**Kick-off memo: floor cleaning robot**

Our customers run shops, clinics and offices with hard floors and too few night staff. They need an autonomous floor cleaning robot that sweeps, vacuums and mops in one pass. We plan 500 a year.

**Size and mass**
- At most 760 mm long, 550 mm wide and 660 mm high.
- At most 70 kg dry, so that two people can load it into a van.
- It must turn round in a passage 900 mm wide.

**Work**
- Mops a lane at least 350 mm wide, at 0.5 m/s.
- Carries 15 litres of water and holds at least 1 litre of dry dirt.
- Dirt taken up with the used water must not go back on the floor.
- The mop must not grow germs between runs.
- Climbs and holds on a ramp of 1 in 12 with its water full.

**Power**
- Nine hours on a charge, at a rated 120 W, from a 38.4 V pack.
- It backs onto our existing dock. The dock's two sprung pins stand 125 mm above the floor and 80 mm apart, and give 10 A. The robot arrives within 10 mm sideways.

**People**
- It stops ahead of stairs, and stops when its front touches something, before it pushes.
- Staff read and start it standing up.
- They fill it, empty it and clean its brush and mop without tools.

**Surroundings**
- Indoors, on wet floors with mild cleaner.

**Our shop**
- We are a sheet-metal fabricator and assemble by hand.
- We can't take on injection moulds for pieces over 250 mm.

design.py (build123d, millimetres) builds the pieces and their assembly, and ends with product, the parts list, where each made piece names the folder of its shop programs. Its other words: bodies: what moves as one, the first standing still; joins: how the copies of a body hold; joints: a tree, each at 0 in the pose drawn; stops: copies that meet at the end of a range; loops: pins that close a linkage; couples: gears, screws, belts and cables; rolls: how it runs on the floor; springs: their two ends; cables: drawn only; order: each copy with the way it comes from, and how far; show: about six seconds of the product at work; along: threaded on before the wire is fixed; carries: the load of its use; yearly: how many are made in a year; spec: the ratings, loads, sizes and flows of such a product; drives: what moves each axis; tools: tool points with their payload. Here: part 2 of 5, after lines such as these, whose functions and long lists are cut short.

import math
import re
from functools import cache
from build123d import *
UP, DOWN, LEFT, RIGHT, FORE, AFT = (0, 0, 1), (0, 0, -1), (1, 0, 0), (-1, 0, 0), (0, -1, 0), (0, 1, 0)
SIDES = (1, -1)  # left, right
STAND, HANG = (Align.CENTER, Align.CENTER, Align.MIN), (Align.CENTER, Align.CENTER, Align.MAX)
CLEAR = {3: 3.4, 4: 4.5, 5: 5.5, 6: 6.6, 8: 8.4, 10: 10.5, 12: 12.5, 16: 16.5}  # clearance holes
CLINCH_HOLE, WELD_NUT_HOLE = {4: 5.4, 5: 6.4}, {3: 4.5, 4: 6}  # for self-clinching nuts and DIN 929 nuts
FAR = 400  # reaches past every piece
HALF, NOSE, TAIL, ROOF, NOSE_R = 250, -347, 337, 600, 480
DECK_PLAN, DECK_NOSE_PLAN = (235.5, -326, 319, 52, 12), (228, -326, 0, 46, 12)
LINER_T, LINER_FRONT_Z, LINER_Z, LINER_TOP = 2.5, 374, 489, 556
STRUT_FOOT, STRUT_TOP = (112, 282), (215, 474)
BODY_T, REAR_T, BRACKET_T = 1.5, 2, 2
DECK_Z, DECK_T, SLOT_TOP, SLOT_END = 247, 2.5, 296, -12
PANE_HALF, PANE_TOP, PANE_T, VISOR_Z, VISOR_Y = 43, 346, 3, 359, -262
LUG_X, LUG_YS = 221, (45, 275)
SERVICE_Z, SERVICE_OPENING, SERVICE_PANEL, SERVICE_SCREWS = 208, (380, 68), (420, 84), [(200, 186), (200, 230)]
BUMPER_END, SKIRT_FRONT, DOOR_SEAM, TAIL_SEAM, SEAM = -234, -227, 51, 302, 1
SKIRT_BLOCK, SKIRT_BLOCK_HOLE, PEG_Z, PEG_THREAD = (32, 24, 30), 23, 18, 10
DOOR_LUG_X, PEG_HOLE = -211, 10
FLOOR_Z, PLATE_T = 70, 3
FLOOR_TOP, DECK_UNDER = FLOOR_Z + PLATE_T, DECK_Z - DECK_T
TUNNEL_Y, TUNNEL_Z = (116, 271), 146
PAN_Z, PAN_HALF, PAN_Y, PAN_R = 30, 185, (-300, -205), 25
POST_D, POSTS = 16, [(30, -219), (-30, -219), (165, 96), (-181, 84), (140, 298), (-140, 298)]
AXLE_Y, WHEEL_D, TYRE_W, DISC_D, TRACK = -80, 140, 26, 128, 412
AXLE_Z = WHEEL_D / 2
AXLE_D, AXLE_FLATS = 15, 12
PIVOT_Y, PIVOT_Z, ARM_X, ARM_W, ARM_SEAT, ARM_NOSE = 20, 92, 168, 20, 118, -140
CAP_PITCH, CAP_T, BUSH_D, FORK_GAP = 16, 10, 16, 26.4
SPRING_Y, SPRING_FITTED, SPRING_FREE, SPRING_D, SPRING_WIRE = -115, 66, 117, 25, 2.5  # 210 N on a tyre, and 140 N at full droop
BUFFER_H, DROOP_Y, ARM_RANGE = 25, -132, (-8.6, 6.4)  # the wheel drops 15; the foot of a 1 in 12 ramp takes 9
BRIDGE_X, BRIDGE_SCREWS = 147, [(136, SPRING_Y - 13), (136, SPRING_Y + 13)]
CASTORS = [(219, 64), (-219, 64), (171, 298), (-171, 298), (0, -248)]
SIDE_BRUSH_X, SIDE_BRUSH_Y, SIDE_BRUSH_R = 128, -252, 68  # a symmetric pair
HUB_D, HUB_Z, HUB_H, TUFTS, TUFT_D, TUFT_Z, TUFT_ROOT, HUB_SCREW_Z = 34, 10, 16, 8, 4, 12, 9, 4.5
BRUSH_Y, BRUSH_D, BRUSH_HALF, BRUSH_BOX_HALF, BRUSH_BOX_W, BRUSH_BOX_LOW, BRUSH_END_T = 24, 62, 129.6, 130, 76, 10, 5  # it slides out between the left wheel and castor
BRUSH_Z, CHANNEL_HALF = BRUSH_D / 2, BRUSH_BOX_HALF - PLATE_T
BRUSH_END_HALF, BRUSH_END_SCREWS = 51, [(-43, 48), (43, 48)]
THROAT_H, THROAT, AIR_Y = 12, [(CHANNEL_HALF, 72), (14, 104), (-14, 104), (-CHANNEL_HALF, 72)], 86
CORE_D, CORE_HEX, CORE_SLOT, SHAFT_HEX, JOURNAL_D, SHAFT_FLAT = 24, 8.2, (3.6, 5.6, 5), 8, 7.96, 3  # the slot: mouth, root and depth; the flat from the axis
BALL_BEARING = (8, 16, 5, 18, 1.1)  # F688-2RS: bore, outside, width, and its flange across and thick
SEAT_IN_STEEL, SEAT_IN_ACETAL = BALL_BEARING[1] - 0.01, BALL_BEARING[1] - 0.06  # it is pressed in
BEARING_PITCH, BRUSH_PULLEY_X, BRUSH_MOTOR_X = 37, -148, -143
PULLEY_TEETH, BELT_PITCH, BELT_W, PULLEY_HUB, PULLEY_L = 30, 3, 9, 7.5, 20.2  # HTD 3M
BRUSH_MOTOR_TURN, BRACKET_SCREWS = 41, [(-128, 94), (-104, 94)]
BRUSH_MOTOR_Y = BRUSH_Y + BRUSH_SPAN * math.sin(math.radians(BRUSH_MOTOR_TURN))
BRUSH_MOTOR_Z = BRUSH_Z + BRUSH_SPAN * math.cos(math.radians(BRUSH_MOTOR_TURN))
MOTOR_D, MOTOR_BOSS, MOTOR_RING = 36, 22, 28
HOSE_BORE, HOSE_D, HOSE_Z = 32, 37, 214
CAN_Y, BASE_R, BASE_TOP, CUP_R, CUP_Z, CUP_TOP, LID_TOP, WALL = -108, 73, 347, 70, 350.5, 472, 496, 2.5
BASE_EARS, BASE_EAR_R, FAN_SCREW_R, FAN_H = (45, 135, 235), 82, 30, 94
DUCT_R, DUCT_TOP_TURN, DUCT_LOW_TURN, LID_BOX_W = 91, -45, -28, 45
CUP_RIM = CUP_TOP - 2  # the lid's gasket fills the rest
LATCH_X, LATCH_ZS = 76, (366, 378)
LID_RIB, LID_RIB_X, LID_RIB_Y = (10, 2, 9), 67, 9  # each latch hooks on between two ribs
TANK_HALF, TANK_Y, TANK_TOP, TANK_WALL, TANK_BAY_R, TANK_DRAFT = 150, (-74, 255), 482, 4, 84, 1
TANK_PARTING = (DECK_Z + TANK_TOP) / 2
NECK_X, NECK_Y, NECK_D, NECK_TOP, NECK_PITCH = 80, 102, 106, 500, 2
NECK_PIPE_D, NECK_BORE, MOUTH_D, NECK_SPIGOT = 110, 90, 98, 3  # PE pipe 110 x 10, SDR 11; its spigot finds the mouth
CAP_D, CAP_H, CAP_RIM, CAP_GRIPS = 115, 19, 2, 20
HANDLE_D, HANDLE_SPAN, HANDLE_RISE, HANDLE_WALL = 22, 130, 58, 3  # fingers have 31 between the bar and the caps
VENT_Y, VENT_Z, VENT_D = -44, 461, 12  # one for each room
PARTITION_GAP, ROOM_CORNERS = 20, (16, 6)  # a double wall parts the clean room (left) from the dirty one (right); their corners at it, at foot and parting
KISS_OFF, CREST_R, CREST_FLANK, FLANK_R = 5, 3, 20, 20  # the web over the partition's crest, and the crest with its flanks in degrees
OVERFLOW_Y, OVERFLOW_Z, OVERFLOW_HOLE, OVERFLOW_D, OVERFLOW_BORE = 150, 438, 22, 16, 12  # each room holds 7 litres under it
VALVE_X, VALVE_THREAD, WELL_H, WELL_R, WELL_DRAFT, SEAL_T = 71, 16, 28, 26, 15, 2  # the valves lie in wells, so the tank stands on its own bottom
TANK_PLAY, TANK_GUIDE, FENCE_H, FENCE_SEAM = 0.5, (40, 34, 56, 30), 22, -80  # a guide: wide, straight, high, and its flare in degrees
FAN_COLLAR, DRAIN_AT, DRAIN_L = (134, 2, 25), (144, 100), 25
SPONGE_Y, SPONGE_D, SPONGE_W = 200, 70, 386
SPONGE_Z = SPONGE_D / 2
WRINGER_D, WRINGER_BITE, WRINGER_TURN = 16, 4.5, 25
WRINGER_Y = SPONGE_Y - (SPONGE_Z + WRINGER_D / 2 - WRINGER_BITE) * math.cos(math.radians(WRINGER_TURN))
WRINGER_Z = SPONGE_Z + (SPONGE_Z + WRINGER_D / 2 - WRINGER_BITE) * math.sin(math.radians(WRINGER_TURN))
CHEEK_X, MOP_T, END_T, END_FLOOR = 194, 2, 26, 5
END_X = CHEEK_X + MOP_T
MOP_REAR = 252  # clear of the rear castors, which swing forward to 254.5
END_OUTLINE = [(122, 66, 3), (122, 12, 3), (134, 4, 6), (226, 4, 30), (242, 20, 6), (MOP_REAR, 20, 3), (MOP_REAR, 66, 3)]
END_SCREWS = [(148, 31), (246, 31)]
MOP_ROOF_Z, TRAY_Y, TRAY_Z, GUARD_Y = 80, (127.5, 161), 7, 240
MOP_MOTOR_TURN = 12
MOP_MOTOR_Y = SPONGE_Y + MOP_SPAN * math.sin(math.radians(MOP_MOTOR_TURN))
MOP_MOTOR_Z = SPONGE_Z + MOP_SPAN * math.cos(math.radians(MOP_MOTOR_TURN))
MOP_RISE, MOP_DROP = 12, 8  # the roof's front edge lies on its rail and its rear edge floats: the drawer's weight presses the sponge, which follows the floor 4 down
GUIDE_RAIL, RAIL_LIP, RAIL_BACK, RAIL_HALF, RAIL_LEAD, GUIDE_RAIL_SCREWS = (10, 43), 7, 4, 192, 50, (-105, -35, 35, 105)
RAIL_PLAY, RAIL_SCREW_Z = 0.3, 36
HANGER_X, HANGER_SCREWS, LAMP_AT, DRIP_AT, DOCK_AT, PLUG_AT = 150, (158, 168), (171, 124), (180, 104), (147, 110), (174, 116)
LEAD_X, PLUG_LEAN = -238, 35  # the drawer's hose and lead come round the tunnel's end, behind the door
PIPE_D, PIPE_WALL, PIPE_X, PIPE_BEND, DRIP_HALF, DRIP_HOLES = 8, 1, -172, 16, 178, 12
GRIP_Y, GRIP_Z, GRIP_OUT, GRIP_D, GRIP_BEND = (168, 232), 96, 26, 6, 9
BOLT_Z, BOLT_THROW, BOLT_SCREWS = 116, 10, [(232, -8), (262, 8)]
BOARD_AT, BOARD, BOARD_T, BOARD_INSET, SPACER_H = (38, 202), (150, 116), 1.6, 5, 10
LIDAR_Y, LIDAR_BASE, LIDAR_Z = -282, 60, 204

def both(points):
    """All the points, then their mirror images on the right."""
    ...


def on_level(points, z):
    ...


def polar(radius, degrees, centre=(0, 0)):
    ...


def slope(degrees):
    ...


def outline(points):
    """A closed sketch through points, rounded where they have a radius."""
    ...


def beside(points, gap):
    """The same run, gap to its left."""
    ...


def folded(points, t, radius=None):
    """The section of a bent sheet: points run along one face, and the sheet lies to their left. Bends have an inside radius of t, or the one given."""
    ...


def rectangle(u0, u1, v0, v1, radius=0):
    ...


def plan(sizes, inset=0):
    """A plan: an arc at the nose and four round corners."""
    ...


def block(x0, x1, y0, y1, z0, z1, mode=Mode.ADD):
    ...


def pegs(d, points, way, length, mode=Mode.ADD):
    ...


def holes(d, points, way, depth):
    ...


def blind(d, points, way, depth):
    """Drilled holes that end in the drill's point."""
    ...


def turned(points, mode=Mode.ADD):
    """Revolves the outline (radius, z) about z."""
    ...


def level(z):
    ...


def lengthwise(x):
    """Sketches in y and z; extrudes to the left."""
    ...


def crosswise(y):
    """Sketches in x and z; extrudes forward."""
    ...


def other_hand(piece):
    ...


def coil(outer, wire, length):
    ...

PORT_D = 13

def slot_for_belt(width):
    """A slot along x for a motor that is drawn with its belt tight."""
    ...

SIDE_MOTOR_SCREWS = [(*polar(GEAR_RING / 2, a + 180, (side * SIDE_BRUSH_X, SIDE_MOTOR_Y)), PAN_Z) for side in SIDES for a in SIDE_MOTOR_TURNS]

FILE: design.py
def make_underpan():
    with BuildPart() as pan:
        with BuildSketch(level(PAN_Z)):
            add(outline([(PAN_HALF, PAN_Y[1], 3), (-PAN_HALF, PAN_Y[1], 3), (-PAN_HALF, PAN_Y[0], PAN_R), (PAN_HALF, PAN_Y[0], PAN_R)]))
            with Locations((0, CASTORS[-1][1] + 30)):
                SlotCenterToCenter(60, 91, rotation=90, mode=Mode.SUBTRACT)  # the front castor swings here
        extrude(amount=BRACKET_T)
        holes(12.3, both([(SIDE_BRUSH_X, SIDE_BRUSH_Y, PAN_Z)]), UP, BRACKET_T)
        holes(CLEAR[3], SIDE_MOTOR_SCREWS, UP, BRACKET_T)
    return pan.part


def make_pan_rim():
    line = [(-PAN_HALF, PAN_Y[1] - 3), (-PAN_HALF, PAN_Y[0]), (PAN_HALF, PAN_Y[0]), (PAN_HALF, PAN_Y[1] - 3)]
    with BuildPart() as rim:
        extrude(level(PAN_Z + BRACKET_T) * folded(line, BRACKET_T, PAN_R - BRACKET_T), amount=FLOOR_Z - PAN_Z - BRACKET_T)
    return rim.part


POST_H, POST_THREAD = DECK_UNDER - FLOOR_TOP, 15


def make_post():
    with BuildPart() as post:
        Cylinder(POST_D / 2, POST_H, align=STAND)
        chamfer(post.edges().filter_by(GeomType.CIRCLE), 0.5)
        for z, way in ((0, UP), (POST_H, DOWN)):
            holes(6, [(0, 0, z)], way, POST_THREAD)
            blind(5, [(0, 0, z)], way, POST_THREAD + 4)
    return post.part


CAN = (0, CAN_Y)
DUCT_LOW = polar(DUCT_R, DUCT_LOW_TURN, CAN)
BASE_SCREWS = [polar(BASE_EAR_R, a, CAN) for a in BASE_EARS]
FAN_SCREWS = [polar(FAN_SCREW_R, a, CAN) for a in (30, 150, 270)]
LOOM_HOLES, NOSE_HOLE = [(120, 279), (0, 279), (-120, 279)], (-12, -206)
LUGS = [(side * LUG_X, y) for y in LUG_YS for side in SIDES]
VALVES = both([(VALVE_X, NECK_Y)])  # feed, return


def make_deck():
    """Its nose is the floor of the lidar's slot, and steps in at the bumper's seam."""
    with BuildPart() as deck:
        with BuildSketch(level(DECK_UNDER)):
            add(plan(DECK_PLAN))
            add(rectangle(-FAR, FAR, -FAR, SKIRT_FRONT), mode=Mode.SUBTRACT)
            add(plan(DECK_NOSE_PLAN))
            with Locations((0, LIDAR_Y)):
                RectangleRounded(LIDAR_BASE + 1, LIDAR_BASE + 1, 4, mode=Mode.SUBTRACT)
            with Locations(CAN), PolarLocations(54, 8, 22.5):
                Circle(9, mode=Mode.SUBTRACT)  # the fan blows out here
            with Locations(*both([(SERVICE_SCREWS[0][0], DECK_PLAN[2])])):
                RectangleRounded(16, 10, 3, mode=Mode.SUBTRACT)  # the rear wall's nuts pass here
        extrude(amount=DECK_T)
        for d, points in ((CLEAR[6], POSTS), (CLEAR[4], FAN_SCREWS), (CLINCH_HOLE[4], BASE_SCREWS + LUGS), (PIPE_D + 0.2, [DRAIN_AT]),
                          (CLEAR[VALVE_THREAD], VALVES), (HOSE_BORE + 0.2, [DUCT_LOW]), (30, LOOM_HOLES), (18, [NOSE_HOLE]), (14, [CAN])):
            holes(d, [(*p, DECK_Z) for p in points], DOWN, DECK_T)
    return deck.part


LIDAR_SCREWS = [(x, LIDAR_Y, LIDAR_Z - BRACKET_T) for x in (-20, 20)]


def make_lidar_cradle():
    half, low = LIDAR_BASE / 2 + 5, LIDAR_Z - BRACKET_T
    line = [(-half - 16, DECK_UNDER - BRACKET_T), (-half, DECK_UNDER - BRACKET_T), (-half, low), (half, low), (half, DECK_UNDER - BRACKET_T), (half + 16, DECK_UNDER - BRACKET_T)]
    with BuildPart() as cradle:
        extrude(crosswise(LIDAR_Y) * folded(line, BRACKET_T), amount=22, both=True)
        holes(CLEAR[3], LIDAR_SCREWS, UP, BRACKET_T)
    return cradle.part


FENCE_HALF, FENCE_REAR = [edge + TANK_PLAY + PLATE_T + BRACKET_T for edge in (TANK_HALF, TANK_Y[1])]


def make_tank_fence():
    """With its front it is a kerb all round, welded tight to the deck: what is spilt leaves by the drain."""
    with BuildPart() as fence:
        extrude(level(DECK_Z) * folded([(FENCE_HALF, FENCE_SEAM), (FENCE_HALF, FENCE_REAR), (-FENCE_HALF, FENCE_REAR), (-FENCE_HALF, FENCE_SEAM)], BRACKET_T, 20), amount=FENCE_H)
    return fence.part


def make_fence_front():
    left = [(72, -193), (FENCE_HALF, -98), (FENCE_HALF, FENCE_SEAM)]
    with BuildPart() as fence:
        extrude(level(DECK_Z) * folded([(-x, y) for x, y in left[::-1]] + left, BRACKET_T), amount=FENCE_H)
    return fence.part


def make_tank_guide():
    """Its flare finds the tank, and lines it up before the valves meet their sockets."""
    wide, straight, high, flare = TANK_GUIDE
    with BuildPart() as guide:
        extrude(Plane.XZ * folded([((high - straight) * slope(flare), high), (0, straight), (0, 0)], PLATE_T), amount=wide / 2, both=True)
    return guide.part


def make_fan_collar():
    """Stands higher than the kerb, so that no water reaches the fan's outlets over the battery."""
    return coil(*FAN_COLLAR)


def make_drain_stub():
    return coil(PIPE_D, PIPE_WALL, DRAIN_L)


def make_strut_foot():
    """The strut's lower stud drops into its fork and is clamped there."""
    stud = STRUT_FOOT[1] - DECK_Z
    with BuildPart() as foot:
        extrude(Plane.XZ * folded([(-28, 0), (0, 0), (0, stud + 12)], PLATE_T), amount=15, both=True)
        with BuildSketch(Plane.YZ):
            with Locations((0, stud + 10)):
                SlotCenterToCenter(21, CLEAR[8], rotation=90)
        extrude(amount=-PLATE_T, mode=Mode.SUBTRACT)
    return foot.part


def make_latch_post():
    """A channel, with the latch between its flanges."""
    half, flange = 17, 16
    with BuildPart() as post:
        extrude(folded([(flange, half), (0, half), (0, -half), (flange, -half)], PLATE_T), amount=LATCH_ZS[1] + 12 - DECK_Z)
        holes(3, [(0, 0, z - DECK_Z) for z in LATCH_ZS], LEFT, PLATE_T)
    return post.part


# ---------------------------------------------------------------- wheel suspension

ARM_SLOT_TOP = AXLE_Z + AXLE_FLATS / 2
ARM_FOOT, ARM_BOSS_R, ARM_NOSE_LOW, CAP_THREAD = AXLE_Z - AXLE_FLATS / 2 + 0.5, 12, 99.5, 17
ARM_OUTLINE = [(PIVOT_Y + ARM_BOSS_R, PIVOT_Z + ARM_BOSS_R, ARM_BOSS_R), (AXLE_Y + 30, PIVOT_Z + ARM_BOSS_R, 20), (AXLE_Y - 10, ARM_SEAT, 20),
               (ARM_NOSE, ARM_SEAT, 3), (ARM_NOSE, ARM_NOSE_LOW, 3), (AXLE_Y - 24, ARM_NOSE_LOW, 6), (AXLE_Y - 24, ARM_FOOT, 2),
               (AXLE_Y - 7.6, ARM_FOOT), (AXLE_Y - 7.6, ARM_SLOT_TOP, 3.1), (AXLE_Y + 7.6, ARM_SLOT_TOP, 3.1), (AXLE_Y + 7.6, ARM_FOOT),
               (AXLE_Y + 26, ARM_FOOT, 4), (AXLE_Y + 44, PIVOT_Z - ARM_BOSS_R, 10), (PIVOT_Y + ARM_BOSS_R, PIVOT_Z - ARM_BOSS_R, ARM_BOSS_R)]
CAP_YS = (AXLE_Y - CAP_PITCH, AXLE_Y + CAP_PITCH)


def make_wheel_arm():
    """The cap squeezes the hub motor's flatted axle into the slot."""
    with BuildPart() as arm:
        extrude(Plane.YZ * outline(ARM_OUTLINE), amount=ARM_W / 2, both=True)
        holes(BUSH_D, [(-ARM_W / 2, PIVOT_Y, PIVOT_Z)], LEFT, ARM_W)
        holes(6, [(0, y, ARM_FOOT) for y in CAP_YS], UP, CAP_THREAD)
        blind(5, [(0, y, ARM_FOOT) for y in CAP_YS], UP, CAP_THREAD + 2)
        holes(6, [(0, SPRING_Y, ARM_SEAT)], DOWN, ARM_SEAT - ARM_NOSE_LOW)
    return arm.part


def make_axle_cap():
    with BuildPart() as cap:
        with BuildSketch():
            RectangleRounded(ARM_W, 2 * CAP_PITCH + 20, 3)
            with Locations((0, -CAP_PITCH), (0, CAP_PITCH)):
                Circle(CLEAR[6] / 2, mode=Mode.SUBTRACT)
        extrude(amount=CAP_T)
    return cap.part


def make_pivot_fork():
    half, height = FORK_GAP / 2 + PLATE_T, PIVOT_Z - FLOOR_TOP
    with BuildPart() as fork:
        extrude(Plane.XZ * folded([(-half, height + 14), (-half, 0), (half, 0), (half, height + 14)], PLATE_T), amount=15, both=True)
        extrude(Plane.YZ * outline([(-15, 0), (15, 0), (15, height + 13, 10), (-15, height + 13, 10)]), amount=half, both=True, mode=Mode.INTERSECT)
        holes(10.1, [(half, 0, height)], RIGHT, PLATE_T)
        holes(CLEAR[8], [(-half, 0, height)], LEFT, PLATE_T)
    return fork.part


BRIDGE_Z = ARM_SEAT + SPRING_FITTED


def make_spring_bridge():
    with BuildPart() as bridge:
        extrude(Plane.XZ * folded([(118, FLOOR_TOP), (BRIDGE_X + PLATE_T, FLOOR_TOP), (BRIDGE_X + PLATE_T, BRIDGE_Z), (ARM_X + 13, BRIDGE_Z)], PLATE_T), amount=23, both=True)
        holes(CLEAR[6], [(x, y - SPRING_Y, FLOOR_TOP) for x, y in BRIDGE_SCREWS], UP, PLATE_T)
        holes(CLEAR[6], [(ARM_X, 0, BRIDGE_Z)], UP, PLATE_T)
    return bridge.part


def make_wheel_spring():
    return coil(SPRING_D, SPRING_WIRE, SPRING_FITTED)


# ---------------------------------------------------------------- brushes

HUB_BORE, HUB_CHAMFER, TUFT_HOLE = 6.05, 1.5, TUFT_D - 0.1
TUFT_TURNS = [360 * (k + 0.5) / TUFTS for k in range(TUFTS)]


def make_brush_hub():
    with BuildPart() as hub:
        Cylinder(HUB_D / 2, HUB_H, align=STAND)
        chamfer(hub.edges().sort_by(Axis.Z)[0], HUB_CHAMFER)
        holes(HUB_BORE, [(0, 0, 0)], UP, HUB_H)
        holes(4, [(0, 0, HUB_SCREW_Z)], AFT, HUB_D)  # set screw on the shaft's flat
        for turn in TUFT_TURNS:
            blind(TUFT_HOLE, [(*polar(HUB_D / 2, turn), TUFT_Z)], (*polar(-1, turn), 0), HUB_D / 2 - TUFT_ROOT)
    return hub.part


def make_brush_channel():
    """The wall behind the roller, folded back into the floor of the suction throat."""
    wall, floor = BRUSH_Y + BRUSH_BOX_W / 2, FLOOR_Z - THROAT_H - BRACKET_T
    edge = [(x, y + 2) for x, y in THROAT]
    with BuildPart() as channel:
        extrude(Plane.YZ * folded([(wall, BRUSH_BOX_LOW), (wall, floor), (FAR, floor)], BRACKET_T), amount=CHANNEL_HALF, both=True)
        extrude(outline([(CHANNEL_HALF, BRUSH_Y), *edge, (-CHANNEL_HALF, BRUSH_Y)]), amount=FLOOR_Z, mode=Mode.INTERSECT)
    return channel.part


def make_throat_wall():
    """The throat is open over the roller's whole width and deepens toward the hose, so the air runs sideways at 13 m/s all along it."""
    with BuildPart() as wall:
        extrude(level(FLOOR_Z - THROAT_H) * folded(THROAT, BRACKET_T), amount=THROAT_H)
    return wall.part


def make_brush_front():
    with BuildPart() as front:
        extrude(crosswise(BRUSH_Y - BRUSH_BOX_W / 2) * rectangle(-CHANNEL_HALF, CHANNEL_HALF, BRUSH_BOX_LOW, FLOOR_Z), amount=-BRACKET_T)
    return front.part


def make_brush_frame():
    """The roller slides out through it."""
    with BuildPart() as frame:
        with BuildSketch():
            add(rectangle(-BRUSH_END_HALF, BRUSH_END_HALF, BRUSH_BOX_LOW, FLOOR_Z, 2))
            with Locations((0, BRUSH_Z)):
                Circle(BRUSH_D / 2 + 1, mode=Mode.SUBTRACT)
            with Locations(*BRUSH_END_SCREWS):
                Circle(2, mode=Mode.SUBTRACT)
        extrude(amount=PLATE_T / 2, both=True)
    return frame.part


def brush_plate(bore):
    with BuildPart() as plate:
        extrude(rectangle(-BRUSH_END_HALF, BRUSH_END_HALF, BRUSH_BOX_LOW, FLOOR_Z - 4, 4), amount=BRUSH_END_T)
        holes(bore, [(0, BRUSH_Z, 0)], UP, BRUSH_END_T)
        holes(CLEAR[4], on_level(BRUSH_END_SCREWS, 0), UP, BRUSH_END_T)
    return plate.part


def make_brush_end():
    with BuildPart() as end:
        add(brush_plate(11))
        holes(4, both([(BEARING_PITCH / 2, BRUSH_Z, 0)]), UP, BRUSH_END_T)
    return end.part


def make_brush_cap():
    """Comes off by two thumb screws, with the idle bearing; the roller then slides off its shaft."""
    return brush_plate(SEAT_IN_STEEL)


LIP_H, LIP_T = 24, 2


def make_brush_lip():
    with BuildPart() as lip:
        Box(2 * CHANNEL_HALF, LIP_H, LIP_T, align=(Align.CENTER, Align.MIN, Align.MIN))
    return lip.part


SPIGOT_H, SPIGOT_WALL = 30, 1.5


def make_air_spigot():
    return coil(HOSE_BORE, SPIGOT_WALL, SPIGOT_H)


def motor_screws(y, z):
    return [polar(MOTOR_RING / 2, a, (y, z)) for a in (45, 135, 225, 315)]


def make_motor_bracket():
    """Slides on the chassis to tension the belt."""
    x = BRUSH_MOTOR_X - PLATE_T
    with BuildPart() as bracket:
        extrude(crosswise(BRUSH_MOTOR_Y) * folded([(x, BRUSH_MOTOR_Z + 20), (x, FLOOR_TOP), (BRACKET_SCREWS[1][0] + 10, FLOOR_TOP)], PLATE_T), amount=21, both=True)
        holes(MOTOR_BOSS + 0.2, [(x, BRUSH_MOTOR_Y, BRUSH_MOTOR_Z)], LEFT, PLATE_T)
        holes(CLEAR[3], [(x, *p) for p in motor_screws(BRUSH_MOTOR_Y, BRUSH_MOTOR_Z)], LEFT, PLATE_T)
        holes(5, on_level(BRACKET_SCREWS, FLOOR_TOP), UP, PLATE_T)
    return bracket.part


def dovetail(play):
    """Corners of a slot in the core, from its mouth on one side to its mouth on the other."""
    mouth, root, deep = CORE_SLOT
    side = [(CORE_D / 2 + 1, mouth / 2 - play), (CORE_D / 2 - 1.5, mouth / 2 - play), (CORE_D / 2 - deep + play, root / 2 - play)]
    return side + [(u, -v) for u, v in side[::-1]]


def core_section():
    """One extrusion for both rollers: a hexagon bore and four slots."""
    with BuildSketch() as section:
        Circle(CORE_D / 2)
        RegularPolygon(CORE_HEX / 2, 6, major_radius=False, mode=Mode.SUBTRACT)
        with PolarLocations(0, 4):
            add(outline(dovetail(0)), mode=Mode.SUBTRACT)
    return section.sketch


def make_brush_core():
    with BuildPart() as core:
        extrude(core_section(), amount=BRUSH_HALF, both=True)
    return core.part


def make_sponge_core():
    with BuildPart() as core:
        extrude(core_section(), amount=SPONGE_W / 2, both=True)
    return core.part


BRUSH_SHAFT = (BRUSH_PULLEY_X - PULLEY_L, BRUSH_BOX_HALF + 0.5, BRUSH_BOX_HALF + BRUSH_END_T + 3)  # one end, the hexagon's half length, the other end
PULLEY_X = END_X + END_FLOOR + 0.4
MOP_SHOULDER = END_X - BALL_BEARING[4] - 0.3
SPONGE_SHAFT = (-END_X - END_FLOOR - 3, MOP_SHOULDER, PULLEY_X + PULLEY_L)


def journals(start, end):
    Cylinder(JOURNAL_D / 2, end, align=STAND)
    Cylinder(JOURNAL_D / 2, -start, align=HANG)


def hexagon_shaft(start, half, end, pulley):
    """pulley is where the pulley sits, from and to; its set screw bears on a flat."""
    with BuildPart() as shaft:
        with BuildSketch():
            RegularPolygon(SHAFT_HEX / 2, 6, major_radius=False)
        extrude(amount=half, both=True)
        journals(start, end)
        chamfer([e for k in (0, -1) for e in shaft.edges().group_by(Axis.Z)[k]], 0.5)
        block(SHAFT_FLAT, JOURNAL_D, -JOURNAL_D, JOURNAL_D, *pulley, Mode.SUBTRACT)
    return shaft.part


def make_brush_shaft():
    return hexagon_shaft(*BRUSH_SHAFT, (BRUSH_PULLEY_X, BRUSH_SHAFT[0]))


def make_sponge_shaft():
    return hexagon_shaft(*SPONGE_SHAFT, (PULLEY_X, SPONGE_SHAFT[2]))


# ---------------------------------------------------------------- mop drawer

def make_sponge():
    with BuildPart() as sponge:
        Cylinder(SPONGE_D / 2, SPONGE_W)
        Cylinder(CORE_D / 2, SPONGE_W, mode=Mode.SUBTRACT)
    return sponge.part


WRINGER_HALF, WRINGER_STEP, WRINGER_END = MOP_SHOULDER - 1, 10, END_X + END_FLOOR + 1  # the step meets the inner ring only


def make_wringer():
    with BuildPart() as wringer:
        Cylinder(WRINGER_D / 2, 2 * WRINGER_HALF)
        Cylinder(WRINGER_STEP / 2, 2 * MOP_SHOULDER)
        journals(-WRINGER_END, WRINGER_END)
        chamfer([e for k in (0, -1) for e in wringer.edges().group_by(Axis.Z)[k]], 0.5)
    return wringer.part


ROOF_Y, ROOF_LEAD, TRAY_LEAD = (TUNNEL_Y[0] + RAIL_BACK + 0.5, TUNNEL_Y[1] - RAIL_BACK - 0.5), (30, 6), (12, 8)  # the leads: long and deep


def cheek(top, opening):
    """An end of the drawer, with the holes that both ends have."""
    front, low, flange = TRAY_Y[0] - 1, TRAY_Z - 1, BALL_BEARING[3] + 1
    with BuildSketch() as sketch:
        add(outline([(front, low + TRAY_LEAD[1], 2), (front + TRAY_LEAD[0], low, 4), (222, low, 30), (240, 22, 6), (MOP_REAR, 22, 2), *top]))
        for d, points in ((opening or flange, [(SPONGE_Y, SPONGE_Z)]), (flange, [(WRINGER_Y, WRINGER_Z)]), (WELD_NUT_HOLE[4], END_SCREWS)):
            with Locations(*points):
                Circle(d / 2, mode=Mode.SUBTRACT)
    return sketch.sketch


MOP_MOTOR_SCREWS = [polar(side * MOTOR_RING / 2, -MOP_MOTOR_TURN, (MOP_MOTOR_Y, MOP_MOTOR_Z)) for side in SIDES]


def make_drive_cheek():
    """The motor slides in its slots to tension the belt."""
    roof, high = MOP_ROOF_Z + MOP_T, MOP_MOTOR_Z + 21
    top = [(MOP_REAR, roof, 2), (MOP_MOTOR_Y + 22, roof, 3), (MOP_MOTOR_Y + 22, high, 16), (MOP_MOTOR_Y - 22, high, 16), (MOP_MOTOR_Y - 22, roof, 3), (TRAY_Y[0] - 1, roof, 2)]
    with BuildPart() as part:
        extrude(lengthwise(CHEEK_X) * cheek(top, None), amount=MOP_T)
        with BuildSketch(lengthwise(CHEEK_X)):
            for width, points in ((MOTOR_BOSS + 0.2, [(MOP_MOTOR_Y, MOP_MOTOR_Z)]), (CLEAR[3], MOP_MOTOR_SCREWS)):
                add([Pos(point) * Rot(0, 0, 90 - MOP_MOTOR_TURN) * slot_for_belt(width) for point in points])
        extrude(amount=MOP_T, mode=Mode.SUBTRACT)
    return part.part


def make_front_cheek():
    """The sponge slides off its shaft through it, once the right end is off by its two thumb screws."""
    rear, high = TUNNEL_Y[1] - 3, BOLT_Z + 15
    with BuildPart() as part:
        extrude(lengthwise(-END_X) * cheek([(MOP_REAR, 84, 3), (rear, 100, 3), (rear, high, 4), (TRAY_Y[0] - 1, high, 4)], SPONGE_D + 2), amount=MOP_T)
        for d, points in ((14.2, [PLUG_AT]), (PIPE_D + 0.2, [DOCK_AT]), (WELD_NUT_HOLE[3], [(y, BOLT_Z + z) for y, z in BOLT_SCREWS])):
            holes(d, [(-END_X, *p) for p in points], LEFT, MOP_T)
    return part.part


def make_mop_tray():
    """Its lip lies on the sponge under the wringer, and leads the wrung water in; its sloping front rides over a sill."""
    lip = [(TRAY_Y[1], SPONGE_Z - 5), (SPONGE_Y - SPONGE_Z + 0.6, SPONGE_Z + 3)]
    with BuildPart() as tray:
        extrude(Plane.YZ * folded([(TRAY_Y[0], MOP_ROOF_Z), (TRAY_Y[0], TRAY_Z + TRAY_LEAD[1]), (TRAY_Y[0] + TRAY_LEAD[0], TRAY_Z), (TRAY_Y[1], TRAY_Z), *lip], BODY_T), amount=CHEEK_X, both=True)
    return tray.part


def make_mop_roof():
    """Its edges run in the rails, and taper where they enter. Water and light reach the sponge through the window, and a brush reaches the tray."""
    (front, rear), (long, deep) = ROOF_Y, ROOF_LEAD
    with BuildPart() as roof:
        with BuildSketch(level(MOP_ROOF_Z)):
            add(outline([(-CHEEK_X, front, 3), (CHEEK_X - long, front, 10), (CHEEK_X, front + deep), (CHEEK_X, rear - deep), (CHEEK_X - long, rear, 10), (-CHEEK_X, rear, 3)]))
            add(rectangle(-DRIP_HALF - 4, DRIP_HALF + 4, TRAY_Y[0] + 6, SPONGE_Y, 5), mode=Mode.SUBTRACT)
        extrude(amount=MOP_T)
    return roof.part


def make_mop_guard():
    with BuildPart() as guard:
        with BuildSketch(crosswise(GUARD_Y)):
            add(rectangle(-CHEEK_X, CHEEK_X, 24, MOP_ROOF_Z))
        extrude(amount=BODY_T)
    return guard.part


END_POCKET = [(WRINGER_Y - 10, 80), (WRINGER_Y - 10, 42, 6), (SPONGE_Y - 22, 38, 6), (SPONGE_Y - 22, SPONGE_Z - 19, 10), (SPONGE_Y + 26, SPONGE_Z - 19, 14), (SPONGE_Y + 32, 80)]

@cache
def make_left_mop_end():
    """Bearing block of the sponge and the wringer; the belt runs in its pocket."""
    with BuildPart() as end:
        extrude(lengthwise(END_X) * outline(END_OUTLINE), amount=END_T)
        extrude(lengthwise(END_X + END_FLOOR) * outline(END_POCKET), amount=END_T, mode=Mode.SUBTRACT)
        holes(SEAT_IN_ACETAL, [(END_X, SPONGE_Y, SPONGE_Z), (END_X, WRINGER_Y, WRINGER_Z)], LEFT, END_FLOOR)
        holes(CLEAR[4], [(END_X, *p) for p in END_SCREWS], LEFT, END_T)
    return end.part


def make_right_mop_end():
    return other_hand(make_left_mop_end())


def make_mop_end_plate():
    with BuildPart() as plate:
        with BuildSketch():
            add(outline([(136, 64, 2), (136, 15, 2), (238, 15, 2), (243, 20, 2), (MOP_REAR, 20, 2), (MOP_REAR, 64, 2)]))
            with Locations(*END_SCREWS):
                Circle(CLEAR[4] / 2, mode=Mode.SUBTRACT)
            with Locations((141, 22), (160, 21)):
                Circle(1.25, mode=Mode.SUBTRACT)
        extrude(amount=MOP_T)
    return plate.part


STOP_X = END_X + END_T + MOP_T


def make_drawer_stop():
    """Hangs from the tunnel's rear wall, and its tongue meets the left end plate when the drawer is home."""
    wall, front, tongue = TUNNEL_Y[1], MOP_REAR + 3, MOP_REAR - 8
    with BuildPart() as stop:
        with BuildSketch(lengthwise(STOP_X)):
            add(outline([(front, 15, 2), (276, 15, 8), (276, 64, 2), (wall, 64, 2), (wall, 104), (tongue, 104, 4), (tongue, 52, 2), (front, 52, 2)]))
            with Locations((264, 26), (264, 44)):
                Circle(CLEAR[5] / 2, mode=Mode.SUBTRACT)
        extrude(amount=PLATE_T)
    return stop.part


def bent_tube(points, radius, d, wall=0):
    with BuildPart() as tube:
        with BuildLine() as path:
            FilletPolyline(*points, radius=radius)
        with BuildSketch(Plane(points[0], z_dir=Vector(points[1]) - Vector(points[0]))):
            Circle(d / 2)
            if wall:
                Circle(d / 2 - wall, mode=Mode.SUBTRACT)
        sweep(path=path.line)
    return tube.part


PICKUP_Z = TRAY_Z + 8
PIPE_LINE = [(PIPE_X + 34, DOCK_AT[0], PICKUP_Z), (PIPE_X, DOCK_AT[0], PICKUP_Z), (PIPE_X, *DOCK_AT), (LEAD_X + 7, *DOCK_AT)]
GRIP_LINE = [(-END_X, GRIP_Y[0], GRIP_Z), (-END_X - GRIP_OUT, GRIP_Y[0], GRIP_Z), (-END_X - GRIP_OUT, GRIP_Y[1], GRIP_Z), (-END_X, GRIP_Y[1], GRIP_Z)]


def make_pickup_pipe():
    """Its foot lies in the tray and takes the strainer; the return hose is pushed on its other end."""
    return bent_tube(PIPE_LINE, PIPE_BEND, PIPE_D, PIPE_WALL)


def make_drawer_grip():
    return bent_tube(GRIP_LINE, GRIP_BEND, GRIP_D)


RAIL_PILOT = 2.3


def rail_section():
    width, height = GUIDE_RAIL
    high = RAIL_LIP + MOP_DROP + MOP_T + MOP_RISE
    return [(0, 0), (width, 0), (width, RAIL_LIP), (RAIL_BACK, RAIL_LIP), (RAIL_BACK, high), (width, high), (width, height), (0, height)]


def make_drawer_rail():
    """Its ends are cut on the slant both ways, so that they lift the drawer off the floor and lead it in."""
    with BuildPart() as rail:
        extrude(Plane.YZ * outline(rail_section()), amount=RAIL_HALF + 1, both=True)
        for side in SIDES:
            split(bisect_by=Plane((side * RAIL_HALF, 0, 0), z_dir=(side, slope(RAIL_LEAD), slope(RAIL_LEAD))), keep=Keep.BOTTOM)
        holes(RAIL_PILOT, [(x, 0, RAIL_SCREW_Z) for x in GUIDE_RAIL_SCREWS], AFT, GUIDE_RAIL[0])
    return rail.part


def make_hanger():
    """Carries the lamp and the drip bar."""
    with BuildPart() as hanger:
        extrude(crosswise(188) * folded([(24, TUNNEL_Z), (0, TUNNEL_Z), (0, MOP_ROOF_Z + MOP_T + MOP_RISE + 2)], MOP_T), amount=35)
        for d, point in ((20, LAMP_AT), (PIPE_D + 0.2, DRIP_AT)):
            holes(d, [(0, *point)], LEFT, MOP_T)
        holes(CLEAR[3], [(14, y, TUNNEL_Z) for y in HANGER_SCREWS], DOWN, MOP_T)
    return hanger.part


DRIP_HOLE_D, DRIP_PLUG = 1.5, 6
DRIP_XS = [(2 * k + 1 - DRIP_HOLES) * (DRIP_HALF - 14) / (DRIP_HOLES - 1) for k in range(DRIP_HOLES)]


def make_drip_bar():
    with BuildPart() as bar:
        pegs(PIPE_D, [(-DRIP_HALF, 0, 0)], LEFT, 2 * DRIP_HALF)
        holes(PIPE_D - 2 * PIPE_WALL, [(-DRIP_HALF, 0, 0)], LEFT, 2 * DRIP_HALF)
        holes(DRIP_HOLE_D, [(x, 0, 0) for x in DRIP_XS], DOWN, PIPE_D)
    return bar.part


# ---------------------------------------------------------------- dust canister, about its own axis

MOULD_DRAFT = 1


def taper(height):
    return height * slope(MOULD_DRAFT)


BASE_FOOT, COLLAR_R, COLLAR_H, PIPE_H = 3, 25, 14, 26
BASE_SHOULDER_R = BASE_R - taper(BASE_TOP - DECK_Z)
FAN_HOUSING_INSIDE = [(COLLAR_R - 2 - taper(COLLAR_H + WALL), BASE_TOP + COLLAR_H), (COLLAR_R - 2, BASE_TOP - WALL), (BASE_SHOULDER_R - WALL, BASE_TOP - WALL, 1.5), (BASE_R - WALL, DECK_Z)]


def make_fan_housing():
    with BuildPart() as housing:
        turned([(BASE_R, DECK_Z), (BASE_SHOULDER_R, BASE_TOP, 4), (COLLAR_R, BASE_TOP, 0.8), (COLLAR_R - taper(COLLAR_H), BASE_TOP + COLLAR_H), *FAN_HOUSING_INSIDE])
        with BuildSketch(level(DECK_Z)):
            with Locations(*[Rot(0, 0, a) * Pos(BASE_EAR_R - 5, 0) for a in BASE_EARS]):
                SlotCenterToCenter(10, 14)
            Circle(BASE_R - 1, mode=Mode.SUBTRACT)
        extrude(amount=BASE_FOOT, taper=MOULD_DRAFT)
        holes(CLEAR[4], [(*polar(BASE_EAR_R, a), DECK_Z) for a in BASE_EARS], UP, BASE_FOOT)
    return housing.part


STANDPIPE_R, CUP_FOOT_R = COLLAR_R + 3, CUP_R - taper(CUP_RIM - CUP_Z)
CUP_INSIDE = [(CUP_R - WALL, CUP_RIM), (CUP_FOOT_R - WALL, CUP_Z + WALL, 1.5), (STANDPIPE_R + taper(PIPE_H) / 2, CUP_Z + WALL, 0.8), (STANDPIPE_R - taper(PIPE_H) / 2, CUP_Z + PIPE_H)]


def make_dust_cup():
    with BuildPart() as cup:
        turned([(CUP_R, CUP_RIM), *CUP_INSIDE, (COLLAR_R + 0.2, CUP_Z + PIPE_H), (COLLAR_R + 0.2 + taper(PIPE_H), CUP_Z), (CUP_FOOT_R, CUP_Z, 4)])
    return cup.part


LID_LOW, LID_R, LID_BOX_TOP = CUP_TOP - 6, 73.5, LID_TOP - 3


def lid_box(inset):
    """Plan of the inlet that reaches out over the duct."""
    half = LID_BOX_W / 2 - inset
    return Rot(0, 0, DUCT_TOP_TURN) * outline([(30, -half), (DUCT_R + half, -half, half), (DUCT_R + half, half, half), (30, half)])


def lid_body(wall):
    low = LID_LOW - wall
    with BuildPart() as box:
        loft([level(z) * lid_box(wall + taper(z - LID_LOW)) for z in (low, LID_BOX_TOP - wall)], ruled=True)
        fillet(box.faces().sort_by(Axis.Z)[-1].edges(), 4 - wall)
    with BuildPart() as body:
        line = [(LID_R + taper(LID_LOW - low), low), (LID_R - taper(9), CUP_TOP + WALL), (68, CUP_TOP + WALL), (60, LID_TOP, 5), (0, LID_TOP)]
        turned(beside(line, wall) + [(0, low)])
        add(box.part)
    return body.part


def make_canister_lid():
    with BuildPart() as lid:
        add(lid_body(0))
        with BuildSketch(level(CUP_TOP + WALL)):
            with GridLocations(2 * LID_RIB_X, 2 * LID_RIB_Y, 2, 2):
                Rectangle(*LID_RIB[:2])
        extrude(amount=LID_RIB[2], taper=MOULD_DRAFT)
        add(lid_body(WALL), mode=Mode.SUBTRACT)
    return lid.part


DUCT_LINE = [(*polar(DUCT_R, DUCT_LOW_TURN), z) for z in (DECK_UNDER - 11, 340)] + [(*polar(DUCT_R, DUCT_TOP_TURN), z) for z in (412, CUP_TOP)]
DUCT_BEND, DUCT_HEAD_H = 64, 16
GASKET_T, LID_GASKET_T = 5, 3  # closed-cell foam, squeezed to 3.5 and 2
DUCT_HEAD_BORE, DUCT_HEAD_TOP = HOSE_BORE + 0.3, CUP_TOP - GASKET_T


def make_duct():
    """Brings the dirt up from the hose to the lid."""
    return bent_tube(DUCT_LINE, DUCT_BEND, HOSE_BORE, SPIGOT_WALL)


def make_duct_head():
    """Fills the lid's inlet round the duct."""
    with BuildPart() as head:
        extrude(level(DUCT_HEAD_TOP - DUCT_HEAD_H) * lid_box(WALL + 0.5), amount=DUCT_HEAD_H)
        Cylinder(CUP_R + 0.5, 2 * ROOF, mode=Mode.SUBTRACT)
        holes(DUCT_HEAD_BORE, [DUCT_LINE[-1]], DOWN, DUCT_HEAD_H + GASKET_T)
    return head.part


def ring_gasket(outer, inner, t):
    with BuildPart() as gasket:
        with BuildSketch():
            Circle(outer)
            Circle(inner, mode=Mode.SUBTRACT)
        extrude(amount=t)
    return gasket.part


def make_air_gasket():
    return ring_gasket(40, COLLAR_R + 1, GASKET_T)


def make_lid_gasket():
    return ring_gasket(CUP_R + 0.7, CUP_R - 4, LID_GASKET_T)


PAD_HALF, PAD_R = LID_BOX_W / 2 - WALL + 1.5, CUP_R - 0.7
DUCT_GASKET = [(PAD_R - 3.5, -PAD_HALF), (DUCT_R + PAD_HALF, -PAD_HALF, 21), (DUCT_R + PAD_HALF, PAD_HALF, 21), (PAD_R - 3.5, PAD_HALF), (PAD_R + 2, 0, PAD_R)]


def make_duct_gasket():
    """Lies on the duct's head; the lid's inlet and the lid's gasket squeeze its edge by 1.5."""
    with BuildPart() as gasket:
        with BuildSketch():
            add(outline(DUCT_GASKET))
            with Locations((DUCT_R, 0)):
                Circle(HOSE_BORE / 2 - 0.5, mode=Mode.SUBTRACT)  # grips the duct
        extrude(amount=GASKET_T)
    return gasket.part


# ---------------------------------------------------------------- tank

def tank_plan(inset):
    """Two arms reach forward round the canister."""
    half, front, rear = TANK_HALF - inset, TANK_Y[0] + inset, TANK_Y[1] - inset
    with BuildSketch() as sketch:
        add(rectangle(-half, half, front, rear, 24 - inset))
        with Locations(CAN):
            Circle(TANK_BAY_R + inset, mode=Mode.SUBTRACT)
        fillet([v for v in sketch.vertices() if abs(v.Y - front) < 0.01 and abs(v.X) < TANK_BAY_R + 10], 18 - inset)
    return sketch.sketch.face()


def crest_point(radius):
    """How far beyond a crest of this radius its flanks would meet."""
    return radius / math.sin(math.radians(CREST_FLANK)) - radius


def partition_plan(grow, rounded=True):
    """The gap between the rooms, with a crest at each end."""
    half, tip = PARTITION_GAP / 2 + grow, CREST_R + grow
    short, flank = KISS_OFF - grow - crest_point(tip), half / slope(CREST_FLANK)
    front, rear = CAN_Y + TANK_BAY_R + short, TANK_Y[1] - short
    left = [(half, front + flank, FLANK_R + grow), (half, rear - flank, FLANK_R + grow)]
    return outline([(0, front, tip * rounded), *left, (0, rear, tip * rounded), *[(-x, y, r) for x, y, r in left[::-1]]])


def room_plan(inset, corner):
    """The left room below the parting, where the gap runs out through both ends."""
    with BuildSketch() as sketch:
        add(tank_plan(inset))
        add(partition_plan(inset, rounded=False), mode=Mode.SUBTRACT)
        add(rectangle(-FAR, 0, -FAR, FAR), mode=Mode.SUBTRACT)
        fillet(sketch.vertices().sort_by(Axis.X)[:2], corner - inset)
    return sketch.sketch.face()


@cache
def partition_core(wall):
    """Rises from the parting. Its crest comes so near the roof and both ends that the skins fuse there: a kiss-off, which seals the rooms from each other."""
    low, tip = TANK_PARTING + wall, CREST_R + wall
    high = TANK_TOP - KISS_OFF + wall + crest_point(tip)
    foot = (high - low) * slope(CREST_FLANK)
    with BuildPart() as core:
        loft([level(z) * partition_plan(wall - (z - low) * slope(TANK_DRAFT)) for z in (low, TANK_TOP + wall)], ruled=True)
        extrude(Plane.XZ * outline([(-foot, low), (foot, low), (0, high, tip)]), amount=FAR, both=True, mode=Mode.INTERSECT)
    return core.part


@cache
def tank_body(wall):
    waist = TANK_PARTING + wall
    with BuildPart() as shell:
        loft([level(z) * room_plan(wall + (waist - z) * slope(TANK_DRAFT), corner) for z, corner in zip((DECK_Z + wall, waist), ROOM_CORNERS)], ruled=True)
        mirror(about=Plane.YZ)
        loft([level(z) * tank_plan(wall + (z - waist) * slope(TANK_DRAFT)) for z in (waist, TANK_TOP - wall)], ruled=True)
        fillet([e for k in (0, -1) for e in shell.edges().group_by(Axis.Z)[k]], 12 - wall)
        add(partition_core(wall), mode=Mode.SUBTRACT)
        top, grow = DECK_Z + WELL_H + wall, wall / math.cos(math.radians(WELL_DRAFT)) - wall * slope(WELL_DRAFT)
        with Locations(*on_level(VALVES, top)):
            Cone(WELL_R + grow + (WELL_H + 2) * slope(WELL_DRAFT), WELL_R + grow, WELL_H + 2, align=HANG, mode=Mode.SUBTRACT)
        for z, radius in ((top, 4 + wall), (DECK_Z + wall, 8 - wall)):
            fillet([e for e in shell.edges().filter_by(GeomType.CIRCLE) if e.is_closed and abs(e.arc_center.Z - z) < 0.01], radius)
    return shell.part


PARTITION_FACE = PARTITION_GAP / 2 + TANK_WALL - (OVERFLOW_Z - TANK_PARTING) * slope(TANK_DRAFT)  # each room's face of it, at the overflow


def make_tank():
    with BuildPart() as tank:
        add(tank_body(0))
        add(tank_body(TANK_WALL), mode=Mode.SUBTRACT)
        holes(MOUTH_D, both([(NECK_X, NECK_Y, TANK_TOP)]), DOWN, 2 * TANK_WALL)
        holes(CLEAR[VALVE_THREAD], on_level(VALVES, DECK_Z + WELL_H), UP, 2 * TANK_WALL)
        for side in SIDES:
            holes(VENT_D, [(side * TANK_HALF, VENT_Y, VENT_Z)], (-side, 0, 0), 3 * TANK_WALL)
        holes(OVERFLOW_HOLE, [(PARTITION_GAP, OVERFLOW_Y, OVERFLOW_Z)], RIGHT, 2 * PARTITION_GAP)
    return tank.part


@cache
def handle_body(wall):
    half = HANDLE_SPAN / 2
    with BuildPart() as body:
        add(bent_tube([(0, -half, wall), (0, -half, HANDLE_RISE), (0, half, HANDLE_RISE), (0, half, wall)], 26, HANDLE_D - 2 * wall))
        fillet([e for e in body.edges() if e.bounding_box().max.Z < wall + 0.01], 4 - wall)
    return body.part


def make_tank_handle():
    with BuildPart() as handle:
        add(handle_body(0))
        add(handle_body(HANDLE_WALL), mode=Mode.SUBTRACT)
    return handle.part


NECK_H, NECK_FOOT, THREAD_RELIEF = NECK_TOP - TANK_TOP, 2, 1.5 * NECK_PITCH
NECK_SPIGOT_D, NECK_RELIEF_D, CAP_RELIEF_D, CAP_DEEP = MOUTH_D - 0.4, NECK_D - 2.8, NECK_D + 0.4, CAP_H - WALL
CAP_GASKET_T, CAP_SEAT, CAP_LAND_D, CAP_LAND = 2, NECK_TOP + 1.4, 103, 0.4  # the land keeps the grooving tool off the top


def make_tank_neck():
    # Turned and welded on, as a rotating mould that parts along z can't release a thread
    r, root, bore, spigot, step = NECK_D / 2, NECK_RELIEF_D / 2, NECK_BORE / 2, NECK_SPIGOT_D / 2, NECK_FOOT + THREAD_RELIEF
    with BuildPart() as neck:
        turned([(bore, -NECK_SPIGOT), (spigot, -NECK_SPIGOT), (spigot, 0), (NECK_PIPE_D / 2, 0), (NECK_PIPE_D / 2, NECK_FOOT),
                (root, NECK_FOOT), (root, step), (r, step), (r, NECK_H - 1), (r - 1, NECK_H), (bore, NECK_H)])
    return neck.part


def make_cap_gasket():
    """Pushed in past the thread, it stays in the cap's relief."""
    return ring_gasket(CAP_RELIEF_D / 2 + 0.3, NECK_BORE / 2 + 1, CAP_GASKET_T)


def ribbed_cap(inside):
    """Hangs from z = 0, where it presses on the gasket."""
    r = NECK_D / 2
    with BuildPart() as cap:
        turned([(0, 0), *inside, (r + WALL + taper(CAP_DEEP), -CAP_DEEP), (r + WALL, WALL + CAP_RIM, 1), (r, WALL + CAP_RIM, 0.8), (r - 1, WALL, 0.8), (0, WALL)])
        with BuildSketch(level(-CAP_DEEP)):
            with PolarLocations(r + WALL + 0.6, CAP_GRIPS):
                Rectangle(CAP_D - 2 * (r + WALL + 0.6), 11)
        extrude(amount=CAP_DEEP - 0.5, taper=MOULD_DRAFT)
    return cap.part


def make_tank_cap():
    # Its thread is cut on the lathe, as the mould has no unscrewing core
    land, relief, start = CAP_LAND_D / 2, CAP_RELIEF_D / 2, -CAP_LAND - THREAD_RELIEF
    return ribbed_cap([(land, 0), (land, -CAP_LAND), (relief, -CAP_LAND), (relief, start), (NECK_D / 2, start), (NECK_D / 2, -CAP_DEEP)])

# ---------------------------------------------------------------- bought: fasteners

BUTTON = {3: (5.7, 1.65), 4: (7.6, 2.2), 5: (9.5, 2.75), 6: (10.5, 3.3)}  # ISO 7380: head across and high
SOCKET = {3: (5.5, 3), 4: (7, 4), 6: (10, 6)}  # ISO 4762
PAN = {2.9: (5.5, 2.4), 4.2: (8, 3.5)}  # tapping screws
NUTS = {3: (5.5, 2.4), 4: (7, 3.2), 5: (8, 4.7), 6: (10, 5.2), 8: (13, 6.8), 10: (16, 8.4)}  # across flats and high


def recess(z, across, depth):
    with BuildSketch(level(z)) as key:
        RegularPolygon(across / 2, 6, major_radius=False)
    extrude(key.sketch, amount=-depth, mode=Mode.SUBTRACT)


@cache
def button_screw(d, length):
    head, high = BUTTON[d]
    with BuildPart() as screw:
        turned([(0, -length), (0.4 * d, -length), (d / 2, 0.1 * d - length), (d / 2, 0), (head / 2, 0), (head / 2, 0.3 * high), (0.42 * d, high), (0, high)])
        recess(high, 0.62 * d, 0.6 * high)
    return screw.part


@cache
def socket_screw(d, length):
    head, high = SOCKET[d]
    with BuildPart() as screw:
        turned([(0, -length), (0.4 * d, -length), (d / 2, 0.1 * d - length), (d / 2, 0), (head / 2, 0), (head / 2, high), (0, high)])
        recess(high, 0.8 * d, 0.55 * high)
    return screw.part


@cache
def tapping_screw(d, length):
    head, high = PAN[d]
    with BuildPart() as screw:
        turned([(0, -length), (0.1 * d, -length), (d / 2, 0.8 * d - length), (d / 2, 0), (head / 2, 0), (head / 2, 0.55 * high), (0.33 * head, high), (0, high)])
        recess(high, 0.6 * d, 0.5 * high)
    return screw.part


@cache
def set_screw(d, length):
    with BuildPart() as screw:
        Cylinder(d / 2, length, align=HANG)
        chamfer(screw.edges().sort_by(Axis.Z)[0], 0.12 * d)
        recess(0, d / 2, 2)
    return screw.part


@cache
def nut(d, collar=0):
    """A hexagon nut; with a collar, a lock nut."""
    across, high = NUTS[d]
    with BuildPart() as part:
        with BuildSketch():
            RegularPolygon(across / 2, 6, major_radius=False)
        extrude(amount=high)
        Cylinder(0.47 * across, high + collar, align=STAND)
        holes(d, [(0, 0, 0)], UP, high + collar)
    return part.part


def shoulder_screw(d, length, thread, tail, head, high):
    with BuildPart() as screw:
        turned([(0, -tail), (0.4 * thread, -tail), (thread / 2, 0.6 - tail), (thread / 2, 0), (d / 2, 0), (d / 2, length), (head / 2, length), (head / 2, length + high), (0, length + high)])
        recess(length + high, d / 2, 0.55 * high)
    return screw.part


def make_pivot_screw():
    return shoulder_screw(10, 30, 8, 13, 16, 7)


def make_hinge_screw():
    return shoulder_screw(6, 4, 5, 8, 10, 4.5)


def make_pivot_bush():
    with BuildPart() as bush:
        turned([(5.02, -5), (7.6, -5), (BUSH_D / 2 + 0.02, -4.6), (BUSH_D / 2 + 0.02, 0), (11, 0), (11, 3), (5.02, 3)])
    return bush.part


@cache
def clinch_nut(d):
    with BuildPart() as part:
        Cylinder({4: 7.9, 5: 8.7}[d] / 2, 2, align=STAND)
        Cylinder(CLINCH_HOLE[d] / 2, 0.9, align=HANG)
        Cylinder(d / 2, 4, mode=Mode.SUBTRACT)
    return part.part


def thumb_screw(length):
    with BuildPart() as screw:
        turned([(0, -length), (1.6, -length), (2, 0.4 - length), (2, 0), (4, 0), (4, 4), (8, 4), (8, 8, 0.5), (0, 8)])
        with BuildSketch(level(4)):
            with PolarLocations(8.4, 16):
                Circle(1)
        extrude(amount=4, mode=Mode.SUBTRACT)
    return screw.part


def make_lug_screw():
    with BuildPart() as screw:
        add(button_screw(4, 8))
        Cylinder(4.7, 0.8, align=STAND)
    return screw.part


def make_door_peg():
    with BuildPart() as peg:
        turned([(0, -PEG_THREAD), (1.6, -PEG_THREAD), (2, 0.4 - PEG_THREAD), (2, 0), (5, 0), (5, 1.5), (3, 1.5), (3, 8), (3.8, 9.5), (3.8, 11), (1.5, 16), (0, 16)])
        recess(16, 2, 3)
    return peg.part


WELD_NUTS = {3: (7.5, 3), 4: (9, 3.5)}  # DIN 929: across flats and high


@cache
def weld_nut(d):
    across, high = WELD_NUTS[d]
    with BuildPart() as part:
        with BuildSketch():
            RegularPolygon(across / 2, 6, major_radius=False)
        extrude(amount=high)
        Cylinder(WELD_NUT_HOLE[d] / 2 - 0.03, 0.6, align=HANG)
        Cylinder(d / 2, 2 * high, mode=Mode.SUBTRACT)
    return part.part


def make_e_clip():
    with BuildPart() as clip:
        with BuildSketch():
            Circle(6)
            Circle(3, mode=Mode.SUBTRACT)
            Rectangle(8, 5.2, align=(Align.MIN, Align.CENTER), mode=Mode.SUBTRACT)
        extrude(amount=0.7)
    return clip.part


def make_magnet():
    with BuildPart() as magnet:
        Cylinder(5, 3, align=STAND)
    return magnet.part


def make_spacer():
    with BuildPart() as spacer:
        with BuildSketch():
            RegularPolygon(2.75, 6, major_radius=False)
        extrude(amount=SPACER_H)
        Cylinder(1.5, 5, align=HANG)
        holes(3, [(0, 0, SPACER_H)], DOWN, 7)
    return spacer.part


def bump_stop(high, thread, stud):
    with BuildPart() as stop:
        Cylinder(7.5, high, align=STAND)
        Cylinder(thread / 2, stud, align=HANG)
    return stop.part


def make_spring_buffer():
    return bump_stop(BUFFER_H, 6, 12)


def make_hood_pad():
    return bump_stop(LINER_FRONT_Z - VISOR_Z, 4, 8)


def make_droop_pad():
    with BuildPart() as pad:
        Cone(4.2, 5, 3, align=HANG)
    return pad.part


def grommet(hole, bore, t, rim):
    r, lip = hole / 2, hole / 2 + rim
    with BuildPart() as part:
        turned([(bore / 2, 2), (lip, 2), (lip, 0), (r, 0), (r, -t), (lip, -t), (lip, -t - 2), (bore / 2, -t - 2)])
    return part.part


def make_lamp_grommet():
    return grommet(20.4, 14.2, MOP_T, 1)


def make_loom_grommet():
    return grommet(30, 24, DECK_T, 1.5)


def make_nose_grommet():
    return grommet(18, 14, DECK_T, 0.8)


def make_port_grommet():
    return grommet(PORT_D, 9, PLATE_T, 0.8)


def make_door_grommet():
    return grommet(PEG_HOLE, 5.6, BRACKET_T, 1.5)


CLIP_Z = 212


def make_cable_clip():
    """Hangs from z = 0, and grips a 6 mm cable that runs along x."""
    drop = DECK_UNDER - CLIP_Z
    with BuildPart() as clip:
        Box(20, 20, 2, align=HANG)
        Box(6, 4, drop, align=HANG)
        pegs(10, [(-4, 0, -drop)], LEFT, 8)
        holes(6, [(-4, 0, -drop)], LEFT, 8)
    return clip.part


def make_edge_trim():
    """Keeps the hood's loom off the rear wall's edge."""
    with BuildPart() as trim:
        extrude(Plane.YZ * outline([(-0.8, 0), (-0.8, -7), (-2.4, -7), (-2.4, 1.5, 1.5), (2.4, 1.5, 1.5), (2.4, -7), (0.8, -7), (0.8, 0)]), amount=40, both=True)
    return trim.part


# ---------------------------------------------------------------- bought: drives and wheels

HUB_IN, HUB_OUT = -22, TYRE_W / 2 + 1  # the motor's faces, from the tyre's middle
AXLE_END = ARM_X - ARM_W / 2 - 1 - TRACK / 2


def make_hub_stator():
    """Flatted axle and winding."""
    with BuildPart() as stator:
        pegs(AXLE_D, [(0, 0, AXLE_END)], UP, HUB_OUT - 4 - AXLE_END)
        pegs(108, [(0, 0, HUB_IN + 10)], UP, 16)
        with BuildSketch(level(HUB_IN + 10)):
            with PolarLocations(45, 24):
                Rectangle(20, 3.5)
        extrude(amount=16, mode=Mode.SUBTRACT)
        for side in SIDES:
            block(-10, 10, side * AXLE_FLATS / 2, side * 10, AXLE_END, ARM_X + ARM_W / 2 - TRACK / 2, Mode.SUBTRACT)
    return stator.part
